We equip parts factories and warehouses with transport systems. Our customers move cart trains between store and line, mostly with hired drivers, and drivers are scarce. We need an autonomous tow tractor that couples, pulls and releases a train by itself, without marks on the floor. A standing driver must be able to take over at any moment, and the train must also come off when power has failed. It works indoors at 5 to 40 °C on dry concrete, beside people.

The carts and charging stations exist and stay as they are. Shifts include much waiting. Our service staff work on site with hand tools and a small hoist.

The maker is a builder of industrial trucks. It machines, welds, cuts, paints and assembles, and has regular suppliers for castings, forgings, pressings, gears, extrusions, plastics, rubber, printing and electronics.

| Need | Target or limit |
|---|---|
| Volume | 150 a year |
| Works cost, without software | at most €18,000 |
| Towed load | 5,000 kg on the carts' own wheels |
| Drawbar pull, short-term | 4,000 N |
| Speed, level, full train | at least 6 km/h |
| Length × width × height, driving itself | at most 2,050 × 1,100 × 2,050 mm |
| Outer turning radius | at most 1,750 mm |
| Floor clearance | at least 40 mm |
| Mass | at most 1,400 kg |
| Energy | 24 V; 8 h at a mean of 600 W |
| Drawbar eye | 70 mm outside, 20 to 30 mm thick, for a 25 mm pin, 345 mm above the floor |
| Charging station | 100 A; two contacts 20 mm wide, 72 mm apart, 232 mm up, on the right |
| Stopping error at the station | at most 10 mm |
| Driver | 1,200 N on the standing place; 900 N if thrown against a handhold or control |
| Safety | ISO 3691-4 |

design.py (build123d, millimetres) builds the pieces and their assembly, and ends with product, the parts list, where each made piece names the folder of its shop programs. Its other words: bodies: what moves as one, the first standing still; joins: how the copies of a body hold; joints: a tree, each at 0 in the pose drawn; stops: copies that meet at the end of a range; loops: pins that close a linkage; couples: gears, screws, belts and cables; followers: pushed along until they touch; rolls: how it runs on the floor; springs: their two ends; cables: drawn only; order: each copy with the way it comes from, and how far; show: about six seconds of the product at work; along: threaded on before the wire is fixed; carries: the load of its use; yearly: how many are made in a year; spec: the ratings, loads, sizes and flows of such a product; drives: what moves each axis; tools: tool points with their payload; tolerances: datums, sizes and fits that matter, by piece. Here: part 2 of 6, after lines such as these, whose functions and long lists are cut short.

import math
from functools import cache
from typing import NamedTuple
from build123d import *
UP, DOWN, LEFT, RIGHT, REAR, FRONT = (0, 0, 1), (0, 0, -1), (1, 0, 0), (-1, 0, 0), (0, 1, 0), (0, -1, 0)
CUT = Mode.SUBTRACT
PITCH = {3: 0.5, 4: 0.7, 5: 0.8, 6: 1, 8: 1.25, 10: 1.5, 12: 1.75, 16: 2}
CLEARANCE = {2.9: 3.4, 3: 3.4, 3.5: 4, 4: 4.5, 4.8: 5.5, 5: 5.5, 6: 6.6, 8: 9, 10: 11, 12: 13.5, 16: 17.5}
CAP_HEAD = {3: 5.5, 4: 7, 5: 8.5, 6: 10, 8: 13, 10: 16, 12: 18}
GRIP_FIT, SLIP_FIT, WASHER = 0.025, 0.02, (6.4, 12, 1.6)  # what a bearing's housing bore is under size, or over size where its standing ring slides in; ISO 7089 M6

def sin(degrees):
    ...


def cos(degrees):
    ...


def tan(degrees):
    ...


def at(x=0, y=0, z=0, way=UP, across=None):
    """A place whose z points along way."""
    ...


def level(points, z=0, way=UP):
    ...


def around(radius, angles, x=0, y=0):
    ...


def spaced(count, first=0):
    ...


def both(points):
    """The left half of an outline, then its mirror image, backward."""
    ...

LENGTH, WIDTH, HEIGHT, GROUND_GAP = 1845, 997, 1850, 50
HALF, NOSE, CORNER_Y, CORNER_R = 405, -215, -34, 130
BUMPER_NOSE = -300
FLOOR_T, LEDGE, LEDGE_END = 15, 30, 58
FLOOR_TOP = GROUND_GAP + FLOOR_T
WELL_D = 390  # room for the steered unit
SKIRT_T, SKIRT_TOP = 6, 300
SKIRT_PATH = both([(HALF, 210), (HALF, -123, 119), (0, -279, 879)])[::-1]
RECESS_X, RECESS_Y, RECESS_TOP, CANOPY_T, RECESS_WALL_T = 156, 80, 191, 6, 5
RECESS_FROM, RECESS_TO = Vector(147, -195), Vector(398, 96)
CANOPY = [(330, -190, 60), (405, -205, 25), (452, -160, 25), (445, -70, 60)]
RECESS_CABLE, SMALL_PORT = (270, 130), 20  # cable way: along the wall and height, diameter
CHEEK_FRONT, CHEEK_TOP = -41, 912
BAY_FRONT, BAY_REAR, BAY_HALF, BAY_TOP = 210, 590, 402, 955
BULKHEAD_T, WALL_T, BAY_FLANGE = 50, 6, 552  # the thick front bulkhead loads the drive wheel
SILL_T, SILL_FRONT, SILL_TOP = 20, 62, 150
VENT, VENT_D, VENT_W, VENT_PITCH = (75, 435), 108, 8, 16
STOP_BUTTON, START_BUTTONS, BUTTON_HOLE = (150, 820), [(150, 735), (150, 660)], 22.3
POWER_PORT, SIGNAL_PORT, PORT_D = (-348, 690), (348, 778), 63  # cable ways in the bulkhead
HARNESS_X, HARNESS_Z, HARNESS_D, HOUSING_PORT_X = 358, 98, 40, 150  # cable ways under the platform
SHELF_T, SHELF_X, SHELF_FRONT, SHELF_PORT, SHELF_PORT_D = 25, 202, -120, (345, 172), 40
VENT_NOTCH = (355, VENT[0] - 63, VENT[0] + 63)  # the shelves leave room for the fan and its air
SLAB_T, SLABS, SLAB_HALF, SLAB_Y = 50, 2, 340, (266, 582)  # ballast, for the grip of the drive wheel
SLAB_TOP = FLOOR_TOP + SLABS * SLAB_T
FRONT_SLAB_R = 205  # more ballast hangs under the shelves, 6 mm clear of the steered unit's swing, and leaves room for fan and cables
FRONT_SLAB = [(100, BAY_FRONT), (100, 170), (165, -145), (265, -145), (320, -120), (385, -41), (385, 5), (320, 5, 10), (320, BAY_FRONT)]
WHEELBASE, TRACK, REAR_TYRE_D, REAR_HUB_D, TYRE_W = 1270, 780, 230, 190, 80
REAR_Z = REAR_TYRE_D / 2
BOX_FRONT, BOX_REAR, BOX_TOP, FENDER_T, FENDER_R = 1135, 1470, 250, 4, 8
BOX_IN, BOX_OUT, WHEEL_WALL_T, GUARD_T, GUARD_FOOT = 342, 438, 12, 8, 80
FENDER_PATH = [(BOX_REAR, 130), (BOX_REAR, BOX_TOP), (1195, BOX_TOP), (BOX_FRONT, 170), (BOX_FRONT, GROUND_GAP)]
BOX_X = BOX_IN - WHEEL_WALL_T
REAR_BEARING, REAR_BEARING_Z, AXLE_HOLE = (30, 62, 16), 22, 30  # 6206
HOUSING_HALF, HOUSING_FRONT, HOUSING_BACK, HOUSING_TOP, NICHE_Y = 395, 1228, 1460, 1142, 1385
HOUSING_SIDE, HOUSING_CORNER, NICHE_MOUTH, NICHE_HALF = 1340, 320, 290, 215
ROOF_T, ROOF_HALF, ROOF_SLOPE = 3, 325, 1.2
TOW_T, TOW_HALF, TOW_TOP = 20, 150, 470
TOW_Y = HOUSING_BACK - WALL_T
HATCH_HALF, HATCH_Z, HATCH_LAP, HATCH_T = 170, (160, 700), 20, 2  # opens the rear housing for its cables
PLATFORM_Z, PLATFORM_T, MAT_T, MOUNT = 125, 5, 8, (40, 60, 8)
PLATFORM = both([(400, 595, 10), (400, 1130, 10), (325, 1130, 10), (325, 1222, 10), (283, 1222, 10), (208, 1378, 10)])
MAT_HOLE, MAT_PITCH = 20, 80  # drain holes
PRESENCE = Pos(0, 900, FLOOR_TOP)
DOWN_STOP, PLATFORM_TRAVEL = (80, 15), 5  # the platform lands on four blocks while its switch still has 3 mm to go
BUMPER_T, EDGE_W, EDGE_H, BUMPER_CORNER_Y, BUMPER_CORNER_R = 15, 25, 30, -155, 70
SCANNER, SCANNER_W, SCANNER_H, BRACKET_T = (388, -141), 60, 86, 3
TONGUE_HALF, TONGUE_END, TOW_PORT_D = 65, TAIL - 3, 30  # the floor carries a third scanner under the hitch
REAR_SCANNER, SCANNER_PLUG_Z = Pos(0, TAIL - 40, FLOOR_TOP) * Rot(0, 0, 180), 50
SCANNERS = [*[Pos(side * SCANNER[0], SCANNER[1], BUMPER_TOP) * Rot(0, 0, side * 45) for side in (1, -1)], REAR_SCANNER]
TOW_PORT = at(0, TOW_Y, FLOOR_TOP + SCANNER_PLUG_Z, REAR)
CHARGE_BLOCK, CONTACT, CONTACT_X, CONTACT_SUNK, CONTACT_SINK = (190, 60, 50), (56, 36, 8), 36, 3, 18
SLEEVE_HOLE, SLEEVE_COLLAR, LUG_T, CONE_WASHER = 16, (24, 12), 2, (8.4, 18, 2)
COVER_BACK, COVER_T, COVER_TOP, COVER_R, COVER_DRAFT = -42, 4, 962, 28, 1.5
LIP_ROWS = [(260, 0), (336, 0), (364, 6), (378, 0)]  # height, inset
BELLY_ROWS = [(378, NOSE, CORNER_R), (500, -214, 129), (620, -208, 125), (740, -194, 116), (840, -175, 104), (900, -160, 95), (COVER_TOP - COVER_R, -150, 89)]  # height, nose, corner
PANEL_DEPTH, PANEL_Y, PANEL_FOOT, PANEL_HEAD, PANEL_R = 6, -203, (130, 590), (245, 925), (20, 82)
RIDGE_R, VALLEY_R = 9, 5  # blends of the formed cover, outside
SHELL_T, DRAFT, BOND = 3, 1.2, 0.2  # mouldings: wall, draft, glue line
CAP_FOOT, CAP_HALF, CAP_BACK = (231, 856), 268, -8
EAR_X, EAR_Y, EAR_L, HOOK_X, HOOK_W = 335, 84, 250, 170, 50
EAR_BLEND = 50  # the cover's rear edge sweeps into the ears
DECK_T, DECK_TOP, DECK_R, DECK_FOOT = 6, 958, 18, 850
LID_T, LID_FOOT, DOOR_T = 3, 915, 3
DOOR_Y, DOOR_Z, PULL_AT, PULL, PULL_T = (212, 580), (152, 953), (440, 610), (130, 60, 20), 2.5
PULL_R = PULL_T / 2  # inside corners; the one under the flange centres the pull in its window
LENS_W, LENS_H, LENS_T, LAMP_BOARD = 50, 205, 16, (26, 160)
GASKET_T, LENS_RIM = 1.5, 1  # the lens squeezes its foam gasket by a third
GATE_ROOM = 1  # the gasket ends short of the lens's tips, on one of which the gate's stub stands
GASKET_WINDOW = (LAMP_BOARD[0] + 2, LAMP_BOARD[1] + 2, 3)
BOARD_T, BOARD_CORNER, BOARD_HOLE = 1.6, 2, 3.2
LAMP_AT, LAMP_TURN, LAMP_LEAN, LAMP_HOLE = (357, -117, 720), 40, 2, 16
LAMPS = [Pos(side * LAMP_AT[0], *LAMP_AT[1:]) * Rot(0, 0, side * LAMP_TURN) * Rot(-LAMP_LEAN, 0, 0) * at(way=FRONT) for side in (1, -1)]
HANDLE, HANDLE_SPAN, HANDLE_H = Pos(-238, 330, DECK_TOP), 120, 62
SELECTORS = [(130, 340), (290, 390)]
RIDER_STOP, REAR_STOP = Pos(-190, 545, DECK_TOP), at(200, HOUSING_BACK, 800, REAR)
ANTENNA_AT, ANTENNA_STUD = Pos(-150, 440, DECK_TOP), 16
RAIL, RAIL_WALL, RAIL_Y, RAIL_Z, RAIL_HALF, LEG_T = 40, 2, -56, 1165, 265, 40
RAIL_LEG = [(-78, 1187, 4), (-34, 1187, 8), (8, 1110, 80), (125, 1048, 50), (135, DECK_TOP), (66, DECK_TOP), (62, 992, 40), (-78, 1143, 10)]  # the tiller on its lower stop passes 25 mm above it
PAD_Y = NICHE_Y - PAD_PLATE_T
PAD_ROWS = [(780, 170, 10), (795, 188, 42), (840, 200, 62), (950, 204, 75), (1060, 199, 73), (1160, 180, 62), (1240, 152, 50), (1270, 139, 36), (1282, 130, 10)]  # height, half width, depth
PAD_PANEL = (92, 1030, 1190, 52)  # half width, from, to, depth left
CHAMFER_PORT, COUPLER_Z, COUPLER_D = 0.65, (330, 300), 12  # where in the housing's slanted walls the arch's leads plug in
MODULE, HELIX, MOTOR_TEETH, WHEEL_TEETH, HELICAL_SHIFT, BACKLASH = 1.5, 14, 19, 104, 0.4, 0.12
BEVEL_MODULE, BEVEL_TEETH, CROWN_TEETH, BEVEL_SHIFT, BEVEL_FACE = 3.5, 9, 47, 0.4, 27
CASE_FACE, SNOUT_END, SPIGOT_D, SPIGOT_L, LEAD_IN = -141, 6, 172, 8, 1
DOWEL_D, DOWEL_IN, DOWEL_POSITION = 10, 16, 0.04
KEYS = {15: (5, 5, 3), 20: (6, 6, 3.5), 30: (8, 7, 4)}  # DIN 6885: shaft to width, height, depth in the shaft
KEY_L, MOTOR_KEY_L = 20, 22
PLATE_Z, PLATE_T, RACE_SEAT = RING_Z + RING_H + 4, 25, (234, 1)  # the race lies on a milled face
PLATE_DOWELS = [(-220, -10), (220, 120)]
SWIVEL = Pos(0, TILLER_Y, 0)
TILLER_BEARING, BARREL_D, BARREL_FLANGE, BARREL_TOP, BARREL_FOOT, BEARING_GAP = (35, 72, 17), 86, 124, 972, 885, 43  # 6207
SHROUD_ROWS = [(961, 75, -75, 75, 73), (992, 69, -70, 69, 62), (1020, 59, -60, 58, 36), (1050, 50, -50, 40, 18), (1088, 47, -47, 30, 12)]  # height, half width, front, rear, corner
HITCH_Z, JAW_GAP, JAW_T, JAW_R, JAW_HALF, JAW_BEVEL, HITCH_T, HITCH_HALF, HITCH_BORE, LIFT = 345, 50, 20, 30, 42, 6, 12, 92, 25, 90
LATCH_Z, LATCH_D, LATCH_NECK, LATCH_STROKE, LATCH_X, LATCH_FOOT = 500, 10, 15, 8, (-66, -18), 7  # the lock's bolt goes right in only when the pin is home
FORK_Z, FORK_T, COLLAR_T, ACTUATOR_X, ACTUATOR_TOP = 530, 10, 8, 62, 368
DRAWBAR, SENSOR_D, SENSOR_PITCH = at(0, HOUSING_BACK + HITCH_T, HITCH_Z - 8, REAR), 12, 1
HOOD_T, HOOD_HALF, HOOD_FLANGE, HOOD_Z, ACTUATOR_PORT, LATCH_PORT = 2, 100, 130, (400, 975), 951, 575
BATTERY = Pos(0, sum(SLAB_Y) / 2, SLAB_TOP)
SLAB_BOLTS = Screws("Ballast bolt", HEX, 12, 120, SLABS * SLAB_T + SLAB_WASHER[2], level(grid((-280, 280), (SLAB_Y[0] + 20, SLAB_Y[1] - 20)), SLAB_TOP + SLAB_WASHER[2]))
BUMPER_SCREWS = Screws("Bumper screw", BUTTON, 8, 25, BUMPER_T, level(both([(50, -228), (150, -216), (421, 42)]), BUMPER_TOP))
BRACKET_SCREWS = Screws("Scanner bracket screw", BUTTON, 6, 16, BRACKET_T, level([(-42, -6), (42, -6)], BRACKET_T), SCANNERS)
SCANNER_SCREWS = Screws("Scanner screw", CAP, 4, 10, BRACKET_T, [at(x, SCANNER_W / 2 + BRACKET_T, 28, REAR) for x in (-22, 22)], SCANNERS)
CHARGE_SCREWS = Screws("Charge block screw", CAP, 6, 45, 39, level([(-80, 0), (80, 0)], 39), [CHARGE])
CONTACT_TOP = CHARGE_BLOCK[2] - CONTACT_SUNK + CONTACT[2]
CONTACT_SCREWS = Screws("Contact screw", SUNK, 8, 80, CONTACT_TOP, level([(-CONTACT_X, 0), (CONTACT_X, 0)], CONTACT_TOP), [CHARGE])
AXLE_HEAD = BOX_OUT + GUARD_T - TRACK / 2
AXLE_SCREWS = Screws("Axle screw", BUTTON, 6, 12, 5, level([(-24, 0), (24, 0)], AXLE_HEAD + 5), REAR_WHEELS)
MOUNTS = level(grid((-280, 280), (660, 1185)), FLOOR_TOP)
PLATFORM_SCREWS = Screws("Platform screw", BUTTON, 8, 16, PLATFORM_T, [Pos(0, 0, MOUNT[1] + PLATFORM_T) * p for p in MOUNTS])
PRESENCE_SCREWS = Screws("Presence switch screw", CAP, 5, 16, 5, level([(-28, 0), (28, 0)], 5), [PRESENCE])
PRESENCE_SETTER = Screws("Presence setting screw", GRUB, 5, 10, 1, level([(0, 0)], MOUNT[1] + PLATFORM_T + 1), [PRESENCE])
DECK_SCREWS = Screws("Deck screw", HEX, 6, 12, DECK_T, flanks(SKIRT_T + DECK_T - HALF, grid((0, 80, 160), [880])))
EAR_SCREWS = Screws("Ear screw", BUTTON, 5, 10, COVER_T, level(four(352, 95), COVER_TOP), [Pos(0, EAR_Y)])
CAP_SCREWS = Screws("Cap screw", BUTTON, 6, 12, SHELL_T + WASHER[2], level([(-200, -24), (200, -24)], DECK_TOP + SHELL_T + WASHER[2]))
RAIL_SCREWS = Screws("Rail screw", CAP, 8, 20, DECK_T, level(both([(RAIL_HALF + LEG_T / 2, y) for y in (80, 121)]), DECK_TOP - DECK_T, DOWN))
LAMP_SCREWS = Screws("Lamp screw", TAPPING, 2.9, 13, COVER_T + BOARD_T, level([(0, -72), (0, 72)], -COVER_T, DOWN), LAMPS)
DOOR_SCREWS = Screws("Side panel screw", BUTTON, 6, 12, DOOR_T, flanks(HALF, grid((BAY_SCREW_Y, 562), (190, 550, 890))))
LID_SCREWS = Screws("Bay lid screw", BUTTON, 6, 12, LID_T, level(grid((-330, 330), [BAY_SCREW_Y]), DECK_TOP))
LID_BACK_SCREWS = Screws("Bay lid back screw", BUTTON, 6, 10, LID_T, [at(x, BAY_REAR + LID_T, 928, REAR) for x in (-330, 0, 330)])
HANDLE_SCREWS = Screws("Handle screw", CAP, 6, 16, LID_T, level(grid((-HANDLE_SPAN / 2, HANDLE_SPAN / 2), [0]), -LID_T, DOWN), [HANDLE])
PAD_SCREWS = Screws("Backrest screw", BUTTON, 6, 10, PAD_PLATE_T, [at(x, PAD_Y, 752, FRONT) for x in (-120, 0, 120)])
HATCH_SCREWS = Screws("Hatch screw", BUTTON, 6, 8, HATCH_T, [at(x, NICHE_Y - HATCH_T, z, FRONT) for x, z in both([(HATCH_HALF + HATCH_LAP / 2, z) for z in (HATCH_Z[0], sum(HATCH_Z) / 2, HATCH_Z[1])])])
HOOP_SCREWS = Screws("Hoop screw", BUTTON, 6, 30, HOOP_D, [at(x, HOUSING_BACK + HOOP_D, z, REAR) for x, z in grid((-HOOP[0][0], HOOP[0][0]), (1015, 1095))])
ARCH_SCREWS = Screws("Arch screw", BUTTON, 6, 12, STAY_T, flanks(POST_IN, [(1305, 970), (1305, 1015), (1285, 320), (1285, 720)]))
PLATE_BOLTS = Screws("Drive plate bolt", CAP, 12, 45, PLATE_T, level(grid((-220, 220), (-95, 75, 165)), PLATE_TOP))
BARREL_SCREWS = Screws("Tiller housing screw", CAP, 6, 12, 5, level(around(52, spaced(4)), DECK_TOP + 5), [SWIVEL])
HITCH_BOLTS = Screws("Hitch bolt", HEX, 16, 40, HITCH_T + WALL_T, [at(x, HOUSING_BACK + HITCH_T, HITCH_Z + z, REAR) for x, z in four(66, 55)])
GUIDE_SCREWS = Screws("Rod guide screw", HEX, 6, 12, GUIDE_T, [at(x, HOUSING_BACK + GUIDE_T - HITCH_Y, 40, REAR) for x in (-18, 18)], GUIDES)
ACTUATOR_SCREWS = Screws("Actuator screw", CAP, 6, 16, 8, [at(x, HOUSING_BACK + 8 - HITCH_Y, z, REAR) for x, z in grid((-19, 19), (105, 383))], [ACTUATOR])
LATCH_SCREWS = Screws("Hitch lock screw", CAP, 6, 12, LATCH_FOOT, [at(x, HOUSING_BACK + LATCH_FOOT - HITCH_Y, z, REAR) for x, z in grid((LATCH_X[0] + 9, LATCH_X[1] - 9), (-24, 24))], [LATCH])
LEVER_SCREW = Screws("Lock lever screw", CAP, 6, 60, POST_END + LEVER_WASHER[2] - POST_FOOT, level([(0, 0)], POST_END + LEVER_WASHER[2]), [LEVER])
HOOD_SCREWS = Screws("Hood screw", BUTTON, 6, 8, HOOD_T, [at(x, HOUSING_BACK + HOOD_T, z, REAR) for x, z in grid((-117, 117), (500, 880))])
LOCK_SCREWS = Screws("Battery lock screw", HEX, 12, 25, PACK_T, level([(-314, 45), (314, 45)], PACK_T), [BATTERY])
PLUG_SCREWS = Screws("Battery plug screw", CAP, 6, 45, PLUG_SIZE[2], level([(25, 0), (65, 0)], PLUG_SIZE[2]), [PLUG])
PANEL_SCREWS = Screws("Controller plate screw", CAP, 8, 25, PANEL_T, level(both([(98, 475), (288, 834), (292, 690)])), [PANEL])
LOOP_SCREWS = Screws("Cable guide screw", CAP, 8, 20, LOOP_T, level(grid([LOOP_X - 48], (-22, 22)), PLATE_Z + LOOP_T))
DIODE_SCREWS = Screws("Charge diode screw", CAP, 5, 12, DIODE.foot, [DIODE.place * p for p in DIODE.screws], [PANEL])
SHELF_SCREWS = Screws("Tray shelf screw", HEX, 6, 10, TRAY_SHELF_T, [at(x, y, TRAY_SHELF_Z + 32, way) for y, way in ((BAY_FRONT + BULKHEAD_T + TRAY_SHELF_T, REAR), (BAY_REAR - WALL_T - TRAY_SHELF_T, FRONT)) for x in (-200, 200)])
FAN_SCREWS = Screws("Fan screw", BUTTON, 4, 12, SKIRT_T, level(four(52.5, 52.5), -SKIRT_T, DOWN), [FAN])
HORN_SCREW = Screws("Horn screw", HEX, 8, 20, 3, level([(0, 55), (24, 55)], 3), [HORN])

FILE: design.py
# ================================================================ features that many pieces share
def bends_of(points, closed):
    """For each corner (u, v) or (u, v, radius): where its arc starts, its middle, and where it ends."""
    out = []
    for k, p in enumerate(points):
        here = Vector(*p[:2])
        if len(p) < 3 or not closed and k in (0, len(points) - 1):
            out.append((here, None, here))
            continue
        a, b = [(Vector(*q[:2]) - here).normalized() for q in (points[k - 1], points[(k + 1) % len(points)])]
        half = a.get_angle(b) / 2
        out.append((here + a * p[2] / tan(half), here + (a + b).normalized() * p[2] * (1 / sin(half) - 1), here + b * p[2] / tan(half)))
    return out


def line_of(points, closed=True):
    corners = bends_of(points, closed)
    with BuildLine(mode=Mode.PRIVATE) as line:
        for k, (start, middle, end) in enumerate(corners):
            if middle is not None:
                ThreePointArc(start, middle, end)
            if closed or k < len(corners) - 1:
                Line(end, corners[(k + 1) % len(corners)][0])
    return line.wire()


def face_of(points):
    face = Face(line_of(points))
    return face if face.normal_at().Z > 0 else -face


def outline(points, mode=Mode.ADD):
    """In a sketch: a polygon whose corners may have a radius."""
    add(face_of(points), mode=mode)


def limits(u0, u1, v0, v1, r=0):
    return [(u, v, r) if r else (u, v) for u, v in ((u0, v0), (u1, v0), (u1, v1), (u0, v1))]


def centred(length, width, r=0):
    return limits(-length / 2, length / 2, -width / 2, width / 2, r)


def circles(points, d, mode=CUT):
    with Locations(*points):
        Circle(d / 2, mode=mode)


def prism(points, z0, z1, plane=Plane.XY, mode=Mode.ADD):
    extrude(plane.offset(z0) * face_of(points), z1 - z0, dir=plane.z_dir, mode=mode)


def block(x0, x1, y0, y1, z0, z1, r=0, mode=Mode.ADD):
    prism(limits(x0, x1, y0, y1, r), z0, z1, mode=mode)


def post(places, d, z0, z1, mode=Mode.ADD):
    with Locations(*[p * Pos(0, 0, (z0 + z1) / 2) for p in places]):
        Cylinder(d / 2, abs(z1 - z0), mode=mode)


def bore(places, d, z0, z1):
    post(places, d, z0, z1, CUT)


HERE = [Location()]


def drafted(places, d, z0, z1, mode=Mode.ADD):
    """A moulded boss or counterbore: d at z0, and wider toward z1."""
    turned([(0, z0), (d, z0), (d + 2 * abs(z1 - z0) * tan(DRAFT), z1), (0, z1)], places, mode)


def chamfered(profile):
    """A closed profile of (diameter, z) or (diameter, z, chamfer), as points (radius, z)."""
    points, out = [Vector(p[0] / 2, p[1]) for p in profile], []
    for k, p in enumerate(profile):
        near = (points[k - 1], points[(k + 1) % len(points)]) if len(p) > 2 else ()
        out += [points[k] + (q - points[k]).normalized() * p[2] for q in near] or [points[k]]
    return [(p.X, p.Y) for p in out]


def turned(profile, places=HERE, mode=Mode.ADD):
    for place in places:
        revolve(place * Plane.XZ.location * face_of(chamfered(profile)), Axis(place), mode=mode)


def seat(places, d, mouth, floor):
    """A bore with a lead-in at its mouth."""
    turned([(0, mouth), (d + 2 * LEAD_IN, mouth), (d, mouth + math.copysign(LEAD_IN, floor - mouth)), (d, floor), (0, floor)], places, CUT)


def slot(place, size, z0, z1, more=0, mode=CUT):
    """An upright oblong in a flank."""
    with BuildSketch(Plane(place).offset(z0)) as oblong:
        SlotOverall(size[0] + more, size[1] + more, rotation=90)
    extrude(oblong.sketch, z1 - z0, mode=mode)


def ring(d, outer, h, edge=0):
    return [(u, z, edge) if edge else (u, z) for u, z in ((d, 0), (outer, 0), (outer, h), (d, h))]


def clear(screws, sunk=0):
    """Clearance holes; sunk is the height of the counterbore."""
    bore(screws.places, CLEARANCE[screws.m], 0, -screws.grip)
    if sunk:
        bore(screws.places, CAP_HEAD[screws.m] + 2, 0, sunk)


def tap(screws, through=0):
    """Tapped holes: through a wall of that thickness, or blind, with the tap drill's run-on and point."""
    m, top = screws.m, -screws.grip
    if through:
        return bore(screws.places, m, top, top - through)
    thread, core = -screws.length - 2 * PITCH[m], tap_drill(m)
    floor = thread - 2 * PITCH[m]
    with BuildPart() as hole:
        turned([(0, top), (m, top), (m, thread), (core, thread), (core, floor), (0, floor - core / 2 / tan(59))])
    with Locations(*screws.places):
        add(hole.part, mode=CUT)


def tap_drill(m):
    return round(m - PITCH[m] + 0.01, 1)


def pilot(screws, depth=0):
    """Holes in plastic for screws that form their own thread."""
    bore(screws.places, round(0.8 * screws.m, 1), -screws.grip, -(depth or screws.length + 1.5))


def folded(path, t, v0, v1, radius=0, plane=Plane.XY, shapes={}, spans={}):
    """Sheet that lies to the left of path, from v0 to v1 across the plane. A corner's third number is its own inside radius.
    shapes: a straight's number to a function of its two ends that gives its outline (along, across); spans: a corner's number to its own v0, v1."""
    points, turns = [Vector(*p[:2]) for p in path], {}
    for k in range(1, len(path) - 1):
        turns[k] = (points[k] - points[k - 1]).cross(points[k + 1] - points[k]).Z > 0
    corners = bends_of([(*p[:2], (p[2] if len(p) > 2 else radius or t) + t * turns[k]) if k in turns else p for k, p in enumerate(path)], False)
    lefts = [Vector(0, 0, 1).cross((b - a).normalized()) for a, b in zip(points, points[1:])]
    with BuildPart() as sheet:
        for k, left in enumerate(lefts):
            a, b = corners[k][2], corners[k + 1][0]
            prism(shapes[k](a, b) if k in shapes else limits(0, (b - a).length, v0, v1), 0, -t, Plane(a, b - a, -left))
            if k in turns:
                start, middle, end = corners[k]
                inner = (start + lefts[k - 1] * t, middle + (lefts[k - 1] + left).normalized() * t, end + left * t)
                low, high = spans.get(k, (v0, v1))
                with BuildSketch(Plane.XY.offset(low)):
                    with BuildLine():
                        ThreePointArc(start, middle, end)
                        ThreePointArc(*inner)
                        Line(start, inner[0])
                        Line(end, inner[2])
                    make_face()
                extrude(amount=high - low)
    add(sheet.part.moved(plane.location))


def box_tube(w, h, wall, z0, z1, plane=Plane.XY):
    prism(limits(-w / 2, w / 2, -h / 2, h / 2, 1.5 * wall), z0, z1, plane)
    prism(limits(wall - w / 2, w / 2 - wall, wall - h / 2, h / 2 - wall, wall / 2), z0, z1, plane, CUT)


def bow_radius(half, nose, corner_y, corner_r):
    return ((half - corner_r) ** 2 + (corner_y - nose) ** 2 - corner_r ** 2) / (2 * (corner_y - nose - corner_r))


def plan(inset=0, back=150, nose=NOSE, corner_r=CORNER_R, half=HALF, corner_y=CORNER_Y):
    """The bowed front with its two round corners, seen from above."""
    way = (Vector(half - corner_r, corner_y) - Vector(0, nose + bow_radius(half, nose, corner_y, corner_r))).normalized()
    x, r = half - inset, corner_r - inset
    tx, ty = half - corner_r + way.X * r, corner_y + way.Y * r
    with BuildSketch() as sketch:
        with BuildLine():
            ThreePointArc((-tx, ty), (0, nose + inset), (tx, ty))
            RadiusArc((tx, ty), (x, corner_y), -r)
            Polyline((x, corner_y), (x, back), (-x, back), (-x, corner_y))
            RadiusArc((-x, corner_y), (-tx, ty), -r)
        make_face()
    return sketch.face()


def bumper_plan(inset, back=LEDGE_END):
    return plan(inset, back, BUMPER_NOSE, BUMPER_CORNER_R, WIDTH / 2, BUMPER_CORNER_Y)


def flank(module, teeth, shift, backlash, helix=0, tip=1, root=1.25):
    """One side of a 20 degree involute tooth, from root to tip, as (radius, half angle)."""
    r, pressure = module * teeth / 2 / cos(helix), math.atan(tan(20) / cos(helix))
    base, low, high = r * math.cos(pressure), r + module * (shift - root), r + module * (shift + tip)
    start = max(base, low)
    half = (math.pi / 2 + 2 * shift * tan(20)) / teeth - backlash / 2 / r + math.tan(pressure) - pressure
    radii = [start + (high - start) * (k / 4) ** 1.5 for k in range(5)]
    points = [(q, math.degrees(half - math.tan(math.acos(base / q)) + math.acos(base / q))) for q in radii]
    return [(low, points[0][1])] * (low < base) + points


def gear_face(module, teeth, shift=0, helix=0, turn=0, backlash=BACKLASH, **depths):
    side = flank(module, teeth, shift, backlash, helix, **depths)
    edges = []
    for middle in spaced(teeth, turn):
        up, down = [[Vector(around(r, [middle + way * a])[0]) for r, a in side] for way in (-1, 1)]
        feet = [[Edge.make_line(*points[:2])] if len(points) > 5 else [] for points in (up, down)]
        edges += [*feet[0], Edge.make_spline(up[-5:]), Edge.make_three_point_arc(up[-1], around(side[-1][0], [middle])[0], down[-1]), Edge.make_spline(down[:-6:-1]), *feet[1],
                  Edge.make_three_point_arc(down[0], *around(side[0][0], [middle + 180 / teeth, middle + 360 / teeth - side[0][1]]))]
    return Face(Wire(edges))


def helical_teeth(teeth, width, helix, shift):
    """Teeth about z = 0; one of them points along x there."""
    twist = math.degrees(width * 2 * sin(helix) / (MODULE * teeth))
    add(Solid.extrude_linear_with_rotation(Pos(0, 0, -width / 2) * gear_face(MODULE, teeth, shift, helix, -twist / 2), (0, 0, -width / 2), (0, 0, width), twist))


def bevel_teeth(teeth, mate, shift, apex, turn=0):
    """Teeth and root cone of a bevel wheel whose apex lies at z = apex."""
    cone, reach = math.degrees(math.atan2(teeth, mate)), BEVEL_MODULE * math.hypot(teeth, mate) / 2
    virtual, toe = teeth / cos(cone), 1 - BEVEL_FACE / reach
    side = flank(BEVEL_MODULE, virtual, shift, 2 * BACKLASH, tip=0.8, root=1.3)

    def spot(height, across, size):
        return Vector(reach * sin(cone) + height * cos(cone), across, reach * cos(cone) - height * sin(cone)) * size + Vector(0, 0, apex)

    def section(size):
        a, b = [[spot(r * cos(t) - BEVEL_MODULE * virtual / 2, way * r * sin(t), size) for r, t in side] for way in (-1, 1)]
        feet = [Edge.make_line(*p[:2]) for p in (a, b) if len(p) > 5]
        return Wire([Edge.make_spline(a[-5:]), Edge.make_line(a[-1], b[-1]), Edge.make_spline(b[-5:]), Edge.make_line(b[0], a[0]), *feet])

    heel, tip = [spot(BEVEL_MODULE * (shift - 1.05), 0, size) for size in (1.01, toe - 0.01)]
    turned([(0, tip.Z), (2 * tip.X, tip.Z), (2 * heel.X, heel.Z), (2 * heel.X, heel.Z + 4), (0, heel.Z + 4)])
    with PolarLocations(0, teeth, turn):
        add(Solid.make_loft([section(toe), section(1)], True))
    return 2 * heel.X, heel.Z + 4


def key_seat(shaft, z, length=KEY_L, mode=CUT):
    """A round-ended key, or its seat, on the x side of a shaft."""
    w, h, depth = KEYS[shaft]
    with BuildSketch(Plane.YZ.offset(shaft / 2 - depth)) as key:
        with Locations((0, z)):
            SlotOverall(length, w, rotation=90)
    extrude(key.sketch, h, mode=mode)


def keyway_top(shaft):
    return shaft / 2 + KEYS[shaft][1] - KEYS[shaft][2] + 0.3


def keyed_bore(shaft, z0, z1):
    turned([(0, z0), (shaft + 1, z0), (shaft, z0 + 0.5), (shaft, z1 - 0.5), (shaft + 1, z1), (0, z1)], mode=CUT)
    block(0, keyway_top(shaft), -KEYS[shaft][0] / 2, KEYS[shaft][0] / 2, z0, z1, mode=CUT)


def plain(profile):
    """A piece that is only turned."""
    with BuildPart() as part:
        turned(profile)
    return part.part


# ================================================================ frame
def make_floor():
    with BuildPart() as part:
        with BuildSketch(Plane.XY.offset(GROUND_GAP)):
            add(plan(-LEDGE, LEDGE_END))
            outline(both([(HALF, 0), (HALF, BOX_FRONT), (BOX_IN, BOX_FRONT), (BOX_IN, BOX_REAR), (TONGUE_HALF, BOX_REAR, 10), (TONGUE_HALF, TONGUE_END, 15)]))
            Circle(WELL_D / 2, mode=CUT)
        extrude(amount=FLOOR_T)
        for screws in (SLAB_BOLTS, BUMPER_SCREWS, PRESENCE_SCREWS.fitted, BRACKET_SCREWS.within(REAR_SCANNER)):
            tap(screws, FLOOR_T)
        bore(MOUNTS, MOUNT[2], 0, -FLOOR_T)
    return part.part


def make_skirt():
    centre = Vector(0, bends_of([(*p[:2], p[2] + SKIRT_T) if len(p) > 2 else p for p in SKIRT_PATH], False)[2][1].Y + SKIRT_PATH[2][2] + SKIRT_T)
    way = (Vector(RECESS_X, -203) - centre).normalized()
    inner, outer = centre + way * 850, centre + way * 950
    recess = [(inner.X, inner.Y), (outer.X, outer.Y), (WIDTH, outer.Y), (WIDTH, RECESS_Y), (inner.X, RECESS_Y)]
    with BuildPart() as part:
        folded(SKIRT_PATH, SKIRT_T, FLOOR_TOP, SKIRT_TOP)
        for side in (1, -1):
            prism([(side * x, y) for x, y in recess], FLOOR_TOP, RECESS_TOP, mode=CUT)
        tap(CHARGE_SCREWS.fitted, SKIRT_T)
        bore(CONTACT_SCREWS.fitted.places, 32, -CONTACT_TOP, -CONTACT_TOP - SKIRT_T)  # keeps the charging studs off the frame
    return part.part


RECESS_WAY = (RECESS_TO - RECESS_FROM).normalized()
RECESS_PLANE = Plane(RECESS_FROM, RECESS_WAY, (RECESS_WAY.Y, -RECESS_WAY.X, 0))


def make_recess_wall(side=1):
    with BuildPart() as part:
        with BuildSketch(RECESS_PLANE):
            outline(limits(0, (RECESS_TO - RECESS_FROM).length, FLOOR_TOP, RECESS_TOP))
            circles([RECESS_CABLE], SMALL_PORT)
        extrude(amount=-RECESS_WALL_T)
        if side < 0:
            mirror(about=Plane.YZ, mode=Mode.REPLACE)
    return part.part


def make_canopy():
    a, b = RECESS_FROM + RECESS_WAY * 18, RECESS_TO - RECESS_WAY * 26
    with BuildPart() as part:
        with BuildSketch():
            outline([(a.X, a.Y), (a.X + 14, a.Y - 16), *CANOPY, (HALF, b.Y - 12), (b.X, b.Y)])
        extrude(amount=CANOPY_T / 2, both=True)
    return part.part


def make_cheek(side=1):
    with BuildPart() as part:
        with BuildSketch(Plane.YZ.offset(side * (HALF - SKIRT_T / 2))):
            outline([(CHEEK_FRONT, SKIRT_TOP), (BAY_FRONT, SKIRT_TOP), (BAY_FRONT, CHEEK_TOP), (CHEEK_FRONT, CHEEK_TOP, EAR_BLEND)])
            circles([STOP_BUTTON, *START_BUTTONS * (side > 0)], BUTTON_HOLE)
            for k in range(-2, 3):
                with Locations((VENT[0], VENT[1] + k * VENT_PITCH)):
                    SlotOverall(round(math.sqrt(VENT_D ** 2 - (2 * k * VENT_PITCH) ** 2)), VENT_W, mode=CUT)
        extrude(amount=SKIRT_T / 2, both=True)
        tap(DECK_SCREWS, SKIRT_T)
        if side < 0:
            clear(FAN_SCREWS.fitted)
    return part.part


def make_bulkhead():
    with BuildPart() as part:
        with BuildSketch(Plane.XZ.offset(-BAY_FRONT)):
            outline(limits(-BAY_HALF, BAY_HALF, FLOOR_TOP, BAY_TOP))
            circles([POWER_PORT, SIGNAL_PORT], PORT_D)
        extrude(amount=-BULKHEAD_T)
        for screws in (PANEL_SCREWS.fitted, DIODE_SCREWS.fitted, PLUG_SCREWS.fitted, SHELF_SCREWS, DOOR_SCREWS, LID_SCREWS):
            tap(screws)
    return part.part


def make_rear_bulkhead():
    with BuildPart() as part:
        folded(both([(BAY_HALF, BAY_FLANGE), (BAY_HALF, BAY_REAR)]), WALL_T, FLOOR_TOP, BAY_TOP - 4)
        bore([at(HARNESS_X, BAY_REAR, HARNESS_Z, REAR)], HARNESS_D, 0, -WALL_T)
        for screws in (DOOR_SCREWS, LID_BACK_SCREWS, SHELF_SCREWS):
            tap(screws, WALL_T)
    return part.part


def make_shelf(side=1):
    x, (notch, y0, y1) = HALF - SKIRT_T, VENT_NOTCH
    edge = [(385, CHEEK_FRONT), (x, CHEEK_FRONT), (x, y0), (notch, y0, 5), (notch, y1, 5), (x, y1), (x, BAY_FRONT)]
    with BuildPart() as part:
        with BuildSketch(Plane.XY.offset(PLATE_Z)):
            outline([(side * p[0], *p[1:]) for p in [(SHELF_X, SHELF_FRONT, 10), (320, SHELF_FRONT, 20), *edge, (SHELF_X, BAY_FRONT)]])
            circles([(side * SHELF_PORT[0], SHELF_PORT[1])], SHELF_PORT_D)
        extrude(amount=-SHELF_T)
        for screws in (PLATE_BOLTS, HORN_SCREW.fitted, LOOP_SCREWS):
            tap(screws, SHELF_T)
        bore(level(PLATE_DOWELS, PLATE_Z), DOWEL_D, 0, -SHELF_T)
    return part.part


def make_sill():
    with BuildPart() as part:
        with BuildSketch(Plane.YZ):
            outline([(SILL_FRONT, GROUND_GAP), (BOX_FRONT, GROUND_GAP), (BOX_FRONT, SILL_TOP), (SILL_FRONT + 50, SILL_TOP, 30), (SILL_FRONT, SILL_TOP - 50, 30)])
        extrude(amount=SILL_T / 2, both=True)
    return part.part


WHEEL_BOX = [(*p, FENDER_R + FENDER_T) for p in FENDER_PATH[1:4]]


def make_wheel_wall():
    with BuildPart() as part:
        with BuildSketch(Plane.YZ):
            outline([(BOX_REAR, FLOOR_TOP), *WHEEL_BOX, (BOX_FRONT, FLOOR_TOP)])
            circles([(WHEELBASE, REAR_Z)], AXLE_HOLE)
        extrude(amount=WHEEL_WALL_T / 2, both=True)
    return part.part


def make_fender():
    with BuildPart() as part:
        folded(FENDER_PATH, FENDER_T, (BOX_IN - BOX_OUT) / 2, (BOX_OUT - BOX_IN) / 2, FENDER_R, Plane.YZ)
    return part.part


def make_guard():
    with BuildPart() as part:
        with BuildSketch(Plane.YZ):
            outline([(BOX_REAR - 70, GUARD_FOOT, 30), (*FENDER_PATH[0], 10), *WHEEL_BOX, (BOX_FRONT, GUARD_FOOT, 6)])
            circles([(WHEELBASE, REAR_Z)], AXLE_HOLE)
            circles([(WHEELBASE + p.position.X, REAR_Z) for p in AXLE_SCREWS.places], AXLE_SCREWS.m)
        extrude(amount=GUARD_T / 2, both=True)
    return part.part


def make_tow_plate():
    with BuildPart() as part:
        with BuildSketch(Plane.XZ.offset(-TOW_Y)):
            outline(both([(BOX_X, FLOOR_TOP), (BOX_X, BOX_TOP), (TOW_HALF + 120, BOX_TOP), (TOW_HALF, TOW_TOP, 20)]))
            circles([(0, DRAWBAR.position.Z)], SMALL_PORT)
            circles([(0, TOW_PORT.position.Z)], TOW_PORT_D)
        extrude(amount=TOW_T)
        tap(HITCH_BOLTS, TOW_T)
    return part.part


def eaves(x):
    """The height of the rear housing's walls under its sloping roof."""
    return min(HOUSING_TOP, HOUSING_TOP - (abs(x) - ROOF_HALF + 1) * ROOF_SLOPE)


def make_housing_front():
    def wing(a, b):
        x = max(abs(a.X), abs(b.X))
        inner = x - (b - a).length
        points = [(x, BOX_TOP), (BOX_X, BOX_TOP), (BOX_X, FLOOR_TOP), (inner, FLOOR_TOP), (inner, HOUSING_TOP), (ROOF_HALF - 1, HOUSING_TOP), (x, eaves(x))]
        return [(abs(u - abs(a.X)), z) for u, z in points]

    with BuildPart() as part:
        folded(both([(HOUSING_HALF - WALL_T, HOUSING_FRONT), (NICHE_MOUTH, HOUSING_FRONT), (NICHE_HALF, NICHE_Y)])[::-1], WALL_T, FLOOR_TOP, HOUSING_TOP, shapes={0: wing, 4: wing})
        bore([at(HOUSING_PORT_X, NICHE_Y, HARNESS_Z, FRONT)], HARNESS_D, 0, -WALL_T)
        prism(limits(-HATCH_HALF, HATCH_HALF, *HATCH_Z, 20), -NICHE_Y, -NICHE_Y - WALL_T, Plane.XZ, CUT)
        for screws in (PAD_SCREWS, HATCH_SCREWS):
            tap(screws, WALL_T)
    return part.part


def make_hatch():
    half, (z0, z1) = HATCH_HALF + HATCH_LAP, HATCH_Z
    with BuildPart() as part:
        with BuildSketch(Plane.XZ.offset(-NICHE_Y)):
            outline(limits(-half, half, z0 - HATCH_LAP, z1 + HATCH_LAP, 10))
        extrude(amount=HATCH_T)
        clear(HATCH_SCREWS)
    return part.part


SLANT = Vector(HOUSING_CORNER - HOUSING_HALF, HOUSING_BACK - HOUSING_SIDE)
COUPLERS = [at(side * (HOUSING_HALF + CHAMFER_PORT * SLANT.X), HOUSING_SIDE + CHAMFER_PORT * SLANT.Y, COUPLER_Z[k], (side * SLANT.Y, -SLANT.X, 0)) for side, k in ((1, 0), (1, 1), (-1, 0))]
COUPLER = [(0, -20), (8, -20), (8, -10), (COUPLER_D, -10, 0.6), (COUPLER_D, 0), (16, 0), (16, 4, 0.5), (8, 4), (8, 12), (0, 12)]
HOUSING_PORTS = [at(ACTUATOR_X, HOUSING_BACK, ACTUATOR_PORT, REAR), at(sum(LATCH_X) / 2, HOUSING_BACK, LATCH_PORT, REAR)]

def make_housing_back():
    def wall(a, b):
        return [(0, BOX_TOP), ((b - a).length, BOX_TOP), ((b - a).length, eaves(b.X)), (0, eaves(a.X))]

    low = (BOX_TOP, eaves(HOUSING_HALF))
    with BuildPart() as part:
        folded(both([(HOUSING_HALF, HOUSING_FRONT), (HOUSING_HALF, HOUSING_SIDE), (HOUSING_CORNER, HOUSING_BACK)]), WALL_T, BOX_TOP, HOUSING_TOP, shapes=dict.fromkeys((0, 1, 3, 4), wall), spans={1: low, 4: low})
        for screws in (ARCH_SCREWS, HOOP_SCREWS, GUIDE_SCREWS.fitted, ACTUATOR_SCREWS.fitted, LATCH_SCREWS.fitted, LEVER_SCREW.fitted, HOOD_SCREWS):
            tap(screws, WALL_T)
        clear(HITCH_BOLTS)
        bore(HOUSING_PORTS, SMALL_PORT, 0, -WALL_T)  # cable ways
        bore(COUPLERS, COUPLER_D, 0, -WALL_T)
        bore([REAR_STOP], BUTTON_HOLE, 0, -WALL_T)
        bore([DRAWBAR], 2 * SENSOR_D, 0, -HITCH_T - WALL_T)
    return part.part


def make_housing_roof():
    def slope(a, b):
        run, near, far = (b - a).length, HOUSING_BACK, HOUSING_SIDE
        return [(0, -HOUSING_FRONT), (run, -HOUSING_FRONT), (run, -(near if a.X < 0 else far)), (0, -(far if a.X < 0 else near))]

    with BuildPart() as part:
        path = both([(HOUSING_HALF, HOUSING_TOP - (HOUSING_HALF - ROOF_HALF) * ROOF_SLOPE), (ROOF_HALF, HOUSING_TOP)])[::-1]
        folded(path, ROOF_T, -HOUSING_BACK, -HOUSING_FRONT, plane=Plane.XZ, shapes={0: slope, 2: slope})
        prism(both([(NICHE_MOUTH, HOUSING_FRONT), (NICHE_HALF, NICHE_Y)]), HOUSING_TOP, HOUSING_TOP + ROOF_T, mode=CUT)
    return part.part


def make_front_slab():
    """Turned over, it fits the other side"""
    with BuildPart() as part:
        with BuildSketch():
            outline(FRONT_SLAB)
            circles([(0, 0)], 2 * FRONT_SLAB_R)
        extrude(amount=SLAB_T / 2, both=True)
    return part.part


def make_ballast():
    with BuildPart() as part:
        with BuildSketch():
            outline(limits(-SLAB_HALF, SLAB_HALF, *SLAB_Y, 15))
        extrude(amount=SLAB_T)
        bore([Pos(p.position.X, p.position.Y) for p in SLAB_BOLTS.places], CLEARANCE[SLAB_BOLTS.m], 0, SLAB_T)
        tap(LOCK_SCREWS.within(Pos(0, 0, SLAB_T - SLAB_TOP) * BATTERY))
    return part.part


# ================================================================ rear wheels and platform
REAR_SEAT, REAR_BORE = REAR_BEARING_Z + REAR_BEARING[2], REAR_BEARING[1] - GRIP_FIT
REAR_HUB = [(55, -REAR_BEARING_Z), (REAR_BORE, -REAR_BEARING_Z), (REAR_BORE, -TYRE_W / 2, 1), (REAR_HUB_D, -TYRE_W / 2, 1),
            (REAR_HUB_D, TYRE_W / 2, 1), (REAR_BORE, TYRE_W / 2, 1), (REAR_BORE, REAR_BEARING_Z), (55, REAR_BEARING_Z)]
REAR_DISH = [(84, 46), (90, 7, 4), (162, 7, 4), (168, 46)]  # the cast hollow on each side
REAR_AXLE = [(0, BOX_X - TRACK / 2), (29.98, BOX_X - TRACK / 2, 1.5), (29.98, AXLE_HEAD), (64, AXLE_HEAD, 0.5), (64, AXLE_HEAD + 5, 1), (0, AXLE_HEAD + 5)]
AXLE_SPACER = ring(30.2, 38, 2 * REAR_BEARING_Z, 0.4)
AXLE_RING = ring(30.2, 38, TRACK / 2 - BOX_IN - REAR_SEAT - 0.3, 0.4)


def make_rear_hub():
    with BuildPart() as part:
        turned(REAR_HUB)
        turned(REAR_DISH, [at(), at(way=DOWN)], CUT)
    return part.part


def make_axle_spacer():
    return plain(AXLE_SPACER)


def make_axle_ring():
    return plain(AXLE_RING)


def make_tyre(hub=REAR_HUB_D, outer=REAR_TYRE_D):
    with BuildPart() as part:
        with BuildSketch(Plane.XZ):
            outline([(hub / 2, 1 - TYRE_W / 2), (outer / 2, 3 - TYRE_W / 2, 5), (outer / 2, TYRE_W / 2 - 3, 5), (hub / 2, TYRE_W / 2 - 1)])
        revolve(axis=Axis.Z)
    return part.part


def make_rear_axle():
    with BuildPart() as part:
        turned(REAR_AXLE)
        clear(AXLE_SCREWS)
    return part.part


def make_platform():
    with BuildPart() as part:
        with BuildSketch(Plane.XY.offset(PLATFORM_Z)):
            outline(PLATFORM)
        extrude(amount=PLATFORM_T)
        clear(PLATFORM_SCREWS)
        tap(PRESENCE_SETTER.fitted, PLATFORM_T)
    return part.part


def make_platform_stop():
    length, t = DOWN_STOP
    with BuildPart() as part:
        with BuildSketch(Plane.XZ):
            outline(both([(length / 2, 0), (length / 2, MOUNT[1] - PLATFORM_TRAVEL, 8)]))
        extrude(amount=t / 2, both=True)
    return part.part


def make_mat():
    with BuildPart() as part:
        with BuildSketch(Plane.XY.offset(PLATFORM_Z + PLATFORM_T)):
            outline(PLATFORM)
            circles([(p.position.X, p.position.Y) for p in [*MOUNTS, PRESENCE]], MAT_HOLE)
            with Locations((0, 870)):
                with GridLocations(MAT_PITCH, MAT_PITCH, 8, 5):
                    Circle(MAT_HOLE / 2, mode=CUT)
        extrude(amount=MAT_T)
    return part.part


def make_presence_switch():
    with BuildPart() as part:
        block(-36, 36, -15, 15, 0, 5, 4)
        block(-19, 19, -15, 15, 5, 48, 3)
        post(HERE, 10, 48, PRESENCE_SETTER.places[0].position.Z - PRESENCE_SETTER.length)
        clear(PRESENCE_SCREWS)
    return part.part


# ================================================================ bumper, scanners, charging contacts
def make_bumper_plate():
    with BuildPart() as part:
        with BuildSketch(Plane.XY.offset(FLOOR_TOP)):
            add(bumper_plan(EDGE_W))
            add(plan(-2), mode=CUT)
        extrude(amount=BUMPER_T)
        clear(BUMPER_SCREWS)
        tap(BRACKET_SCREWS.within(*SCANNERS[:2]), BUMPER_T)
    return part.part


def make_bumper_edge():
    with BuildPart() as part:
        with BuildSketch(Plane.XY.offset(FLOOR_TOP + BUMPER_T / 2)):
            add(bumper_plan(0))
        extrude(amount=EDGE_H / 2, both=True)
        fillet([e for e in part.edges().filter_by(Plane.XY) if e.center().Y < LEDGE_END - 1], 11)
        extrude(bumper_plan(EDGE_W, 150), SKIRT_TOP, dir=UP, mode=CUT)
    return part.part


def make_scanner_bracket():
    y = SCANNER_W / 2 + BRACKET_T
    with BuildPart() as part:
        folded([(-24, 0), (y, 0), (y, 44)], BRACKET_T, -52, 52, plane=Plane.YZ)
        clear(BRACKET_SCREWS)
        clear(SCANNER_SCREWS)
    return part.part


def make_scanner():
    half, foot = SCANNER_W / 2, 3 * BRACKET_T
    with BuildPart() as part:
        block(-half, half, -half, half, foot, foot + 48, 6)
        turned([(0, foot + 48), (56, foot + 48), (46, foot + SCANNER_H - 6), (50, foot + SCANNER_H - 6), (50, foot + SCANNER_H, 2), (0, foot + SCANNER_H)])
        post([at(0, half, SCANNER_PLUG_Z, REAR)], 12, 0, 14)
        tap(SCANNER_SCREWS)
    return part.part


CHARGE_PLAN, CONTACT_POCKET = centred(*CHARGE_BLOCK[:2], 10), centred(CONTACT[0] + 0.6, CONTACT[1] + 0.6, 8)


def make_charge_block():
    h = CHARGE_BLOCK[2]
    with BuildPart() as part:
        prism(CHARGE_PLAN, 0, h)
        for x in (-CONTACT_X, CONTACT_X):
            prism(CONTACT_POCKET, h - CONTACT_SUNK, h, Plane((x, 0, 0)), CUT)
        bore(CHARGE_SCREWS.under_washers.places, WASHER[1] + 1, 0, h)
        clear(CHARGE_SCREWS)
        bore(CONTACT_SCREWS.places, SLEEVE_HOLE, 0, -CONTACT_TOP)
    return part.part


# The sleeve carries the current from pad to lug, and is a tenth longer than the block is thick, so that the screw clamps metal only
SLEEVE_TOP = CONTACT_TOP - CONTACT[2]
CONTACT_SLEEVE = [(8.5, -SLEEVE_COLLAR[1]), (SLEEVE_COLLAR[0], -SLEEVE_COLLAR[1], 0.5), (SLEEVE_COLLAR[0], -0.1), (SLEEVE_HOLE - 0.2, -0.1), (SLEEVE_HOLE - 0.2, SLEEVE_TOP, 0.5), (8.5, SLEEVE_TOP)]


def make_contact_sleeve():
    return plain(CONTACT_SLEEVE)


def make_contact():
    l, w, t = CONTACT
    with BuildPart() as part:
        block(-l / 2, l / 2, -w / 2, w / 2, -t, 0, 8)
        CounterSinkHole(CLEARANCE[CONTACT_SCREWS.m] / 2, CONTACT_SINK / 2, t, 90)
    return part.part


# ================================================================ covers
def cover_section(z, inset, nose, corner_r):
    """The upper sections tip forward, which gives the cover's top its draft."""
    tip = COVER_DRAFT * min(max((z - 740) / 160, 0), 1)
    return (Pos(0, COVER_BACK, z) * Rot(tip, 0, 0) * Pos(0, -COVER_BACK) * plan(inset, 150, nose, corner_r)).outer_wire()


@cache
def belly(inset):
    return Solid.make_loft([cover_section(z, inset, nose, corner_r) for z, nose, corner_r in BELLY_ROWS])


@cache
def hull(inset):
    """The front cover's outer body, less a skin of that thickness."""
    (z, nose, corner_r), r = BELLY_ROWS[-1], COVER_R - inset
    with BuildPart() as part:
        add(Solid.make_loft([cover_section(height, inset + step, NOSE, CORNER_R) for height, step in LIP_ROWS], True))
        add(belly(inset))
        add(Solid.make_loft([cover_section(z + r * sin(a), inset + r * (1 - cos(a)), nose + 7 * sin(a), corner_r - 4 * sin(a)) for a in range(0, 91, 15)]))
    return part.part


@cache
def cover_body(inset):
    """The hull with its sunk front panel and the two lamp pockets, all edges blended."""
    ridge, valley = RIDGE_R - inset, VALLEY_R + inset
    with BuildPart() as panel:
        for y in (-240, -125):
            grow = PANEL_Y - y + inset / sin(45)
            with BuildSketch(Plane.XZ.offset(-y)):
                (x0, z0), (x1, z1) = PANEL_FOOT, PANEL_HEAD
                lean = (x1 - x0) / (z1 - z0)
                wider = grow * math.hypot(1, lean)
                outline(both([(x0 + wider - lean * grow, z0 - grow, PANEL_R[0] + max(grow, 0)), (x1 + wider + lean * grow, z1 + grow, PANEL_R[1] + grow)]))
        loft(ruled=True)
        add(belly(inset + PANEL_DEPTH), mode=CUT)
        fillet(panel.edges(Select.NEW), valley)
    with BuildPart() as pocket:
        for rise in (0, LENS_T):
            grow = 7 + 2 * inset * tan(15) + 2 * rise / tan(30)
            with BuildSketch(Plane.XY.offset(rise - inset)):
                SlotOverall(LENS_H + grow, LENS_W + grow, rotation=90)
        loft(ruled=True)
        fillet(pocket.edges().group_by(Axis.Z)[0], valley)
    with BuildPart() as part:
        add(hull(inset))
        for z, sunk in LIP_ROWS[1:]:
            fillet(part.edges().filter_by_position(Axis.Z, z - 0.1, z + 0.1).filter_by_position(Axis.Y, NOSE - 1, 100), 10 + (valley if sunk else ridge))
        add(panel.part, mode=CUT)
        fillet(part.edges(Select.NEW), ridge)
        with Locations(*LAMPS):
            add(pocket.part, mode=CUT)
        fillet(part.edges(Select.NEW), ridge)
    return part.part


def make_front_cover():
    with BuildPart() as part:
        add(cover_body(0))
        add(cover_body(COVER_T), mode=CUT)
        block(-WIDTH, WIDTH, BUMPER_NOSE, COVER_BACK, SKIRT_TOP + 0.5, HEIGHT, mode=Mode.INTERSECT)  # the trim is straight, which leaves the two lower corners square
        clear(LAMP_SCREWS.fitted)
        bore(LAMPS, LAMP_HOLE, 0, -COVER_T)  # passes the lamp board's socket
    return part.part


def make_top_cap():
    top, screws = COVER_TOP + SHELL_T + BOND / 2, CAP_SCREWS.under_washers
    with BuildPart() as part:
        add(hull(-SHELL_T))
        add(hull(-BOND), mode=CUT)
        prism(both([(*CAP_FOOT, 8), (CAP_HALF + 1, top + 3)]), -COVER_BACK - 1, -BUMPER_NOSE, Plane.XZ, Mode.INTERSECT)
        prism(both([(CAP_HALF - 1.5, COVER_BACK + 0.5), (CAP_HALF - 1.5, CAP_BACK, 12)]), top - SHELL_T + 2 * BOND, top)
        bore([SWIVEL], 2 * SHROUD_ROWS[0][1] + 6, DECK_TOP, top + 1)
        drafted(screws.places, 17.5, -SHELL_T, 2)
        drafted(screws.places, 12.5, 0, 6, CUT)
        clear(screws)
    return part.part


def make_cover_hook(side=1):
    """Bonded inside the cover; it stands on the skirt and hooks behind it"""
    with BuildPart() as part:
        for inset, z0, z1 in ((COVER_T + BOND / 2, SKIRT_TOP, SKIRT_TOP + 34), (SKIRT_T + 0.3, SKIRT_TOP - 18, SKIRT_TOP)):
            with BuildSketch(Plane.XY.offset(z0)):
                add(plan(inset))
                add(plan(SKIRT_T + 6), mode=CUT)
                outline(limits(side * HOOK_X - HOOK_W / 2, side * HOOK_X + HOOK_W / 2, NOSE, 0), Mode.INTERSECT)
            extrude(amount=z1 - z0)
    return part.part


def make_ear(side=1):
    """Carries the cover's shoulder on along the deck; parted from the cover to keep its draw shallow"""
    with BuildPart() as part:
        folded([(HALF, CHEEK_TOP + 0.5), (HALF, COVER_TOP), (EAR_X, COVER_TOP)], COVER_T, -EAR_L / 2, EAR_L / 2, COVER_R - COVER_T, Plane.XZ)
        with BuildSketch(Plane.YZ.offset(HALF)) as blend:
            outline(limits(-EAR_L / 2, EAR_BLEND - EAR_L / 2, CHEEK_TOP - 0.7 * EAR_BLEND, CHEEK_TOP + 0.5))
            circles([(EAR_BLEND - EAR_L / 2, CHEEK_TOP - EAR_BLEND)], 2 * EAR_BLEND + 1)
        extrude(blend.sketch, -COVER_T)
        clear(EAR_SCREWS)
        if side < 0:
            mirror(about=Plane.YZ, mode=Mode.REPLACE)
    return part.part


def make_lens():
    with BuildPart() as part:
        for wall, mode in ((0, Mode.ADD), (SHELL_T, CUT)):
            with BuildSketch(Plane.XY.offset(LENS_RIM)):
                SlotOverall(LENS_H - 2 * wall, LENS_W - 2 * wall, rotation=90)
            extrude(amount=LENS_T - LENS_RIM - wall, taper=DRAFT, mode=mode)
            fillet(part.edges().filter_by_position(Axis.Z, LENS_T - wall - 0.1, LENS_T - wall + 0.1), 6 - wall)
        drafted(LAMP_SCREWS.places, 6.5, -LAMP_SCREWS.grip, -COVER_T - LENS_T + 2)
        pilot(LAMP_SCREWS)
    return part.part


def make_lens_gasket():
    with BuildPart() as part:
        with BuildSketch():
            RectangleRounded(LENS_W + 1, LENS_H - 2 * GATE_ROOM, LENS_W / 2)
            RectangleRounded(*GASKET_WINDOW, mode=CUT)
        extrude(amount=GASKET_T)
    return part.part


def make_board(size, screws):
    with BuildPart() as part:
        with BuildSketch():
            RectangleRounded(*size, BOARD_CORNER)
            circles([(p.position.X, p.position.Y) for p in screws.places], BOARD_HOLE)
        extrude(amount=BOARD_T)
    return part.part


def make_lamp_board():
    return make_board(LAMP_BOARD, LAMP_SCREWS)


def make_deck():
    with BuildPart() as part:
        folded(both([(HALF - SKIRT_T, DECK_FOOT), (HALF - SKIRT_T, DECK_TOP)]), DECK_T, -BAY_FRONT, -CHEEK_FRONT, DECK_R, Plane.XZ)
        bore([SWIVEL], BARREL_D + 0.5, DECK_TOP, DECK_TOP - DECK_T)
        for screws in (DECK_SCREWS, RAIL_SCREWS):
            clear(screws)
        for screws in (EAR_SCREWS.fitted, CAP_SCREWS, BARREL_SCREWS.fitted):
            tap(screws, DECK_T)
    return part.part


def make_bay_lid():
    with BuildPart() as part:
        folded([(BAY_REAR + LID_T, LID_FOOT), (BAY_REAR + LID_T, DECK_TOP), (BAY_FRONT + 1, DECK_TOP)], LID_T, -HALF, HALF, plane=Plane.YZ)
        bore([*level(SELECTORS, DECK_TOP), RIDER_STOP], BUTTON_HOLE, 0, -LID_T)
        bore([ANTENNA_AT], CLEARANCE[ANTENNA_STUD], 0, -LID_T)
        for screws in (LID_SCREWS, LID_BACK_SCREWS, HANDLE_SCREWS.fitted):
            clear(screws)
    return part.part


ANTENNA = [(0, -14), (ANTENNA_STUD, -14, 0.8), (ANTENNA_STUD, 0), (52, 0), (50, 18, 5), (0, 18)]


def make_side_panel():
    with BuildPart() as part:
        with BuildSketch(Plane.YZ):
            outline(limits(*DOOR_Y, *DOOR_Z, 4))
            circles({(p.position.Y, p.position.Z) for p in DOOR_SCREWS.places}, CLEARANCE[DOOR_SCREWS.m])
            with Locations(PULL_AT):
                RectangleRounded(PULL[0] + 2 * PULL_R, PULL[1] + 2 * PULL_R, 10 + PULL_R, mode=CUT)
        extrude(amount=DOOR_T / 2, both=True)
    return part.part


def make_panel_pull():
    l, w, depth = PULL
    with BuildPart() as part:
        prism(centred(l + 16, w + 16, 14), 0, PULL_T)
        extrude(face_of(centred(l, w, 10)), depth, dir=DOWN, taper=DRAFT)
        fillet(part.faces().filter_by(Plane.XY).sort_by(Axis.Z)[1].inner_wires()[0].edges(), PULL_R)
        fillet(part.edges().group_by(Axis.Z)[0], PULL_R + PULL_T)
        extrude(Pos(0, 0, PULL_T) * face_of(centred(l - 2 * PULL_T, w - 2 * PULL_T, 10 - PULL_T)), depth, dir=DOWN, taper=DRAFT, mode=CUT)
        fillet(part.faces().filter_by(Plane.XY).sort_by(Axis.Z)[1].edges(), PULL_R)
        fillet(part.faces().sort_by(Axis.Z)[-1].inner_wires()[0].edges(), PULL_R)
    return part.part


def make_handle():
    half = HANDLE_SPAN / 2
    with BuildPart() as part:
        with BuildSketch():
            circles([(half, 0)], 12, Mode.ADD)
        sweep(path=Plane.XZ * line_of(both([(half, 0), (half, HANDLE_H - 6, 24)]), False))
        tap(HANDLE_SCREWS)
    return part.part


def make_rail():
    with BuildPart() as part:
        box_tube(RAIL, RAIL, RAIL_WALL, -RAIL_HALF, RAIL_HALF, Plane.YZ)
        bore([at(0, 0, -RAIL / 2)], 4, 0, RAIL_WALL)  # vent
    return part.part


def make_rail_leg():
    with BuildPart() as part:
        with BuildSketch(Plane.YZ):
            outline(RAIL_LEG)
        extrude(amount=LEG_T / 2, both=True)
        tap(RAIL_SCREWS.within(Pos(-RAIL_HALF - LEG_T / 2)))
    return part.part


# ================================================================ backrest
def make_backrest_pad():
    half, z0, z1, depth = PAD_PANEL
    with BuildPart() as part:
        for z, w, d in PAD_ROWS:
            with BuildSketch(Plane.XY.offset(z)):
                outline(both([(w, PAD_Y), (w - d / 6, PAD_Y - d, d / 2)]))
        loft()
        for rise in (0, 30):
            with BuildSketch(Plane.XZ.offset(depth + rise - PAD_Y)):
                outline(limits(-half + 14 - rise * 0.8, half - 14 + rise * 0.8, z0 + 14 - rise * 0.8, z1 - 8 + rise * 0.8, 14 + rise * 0.8))
        loft(ruled=True, mode=CUT)
    return part.part
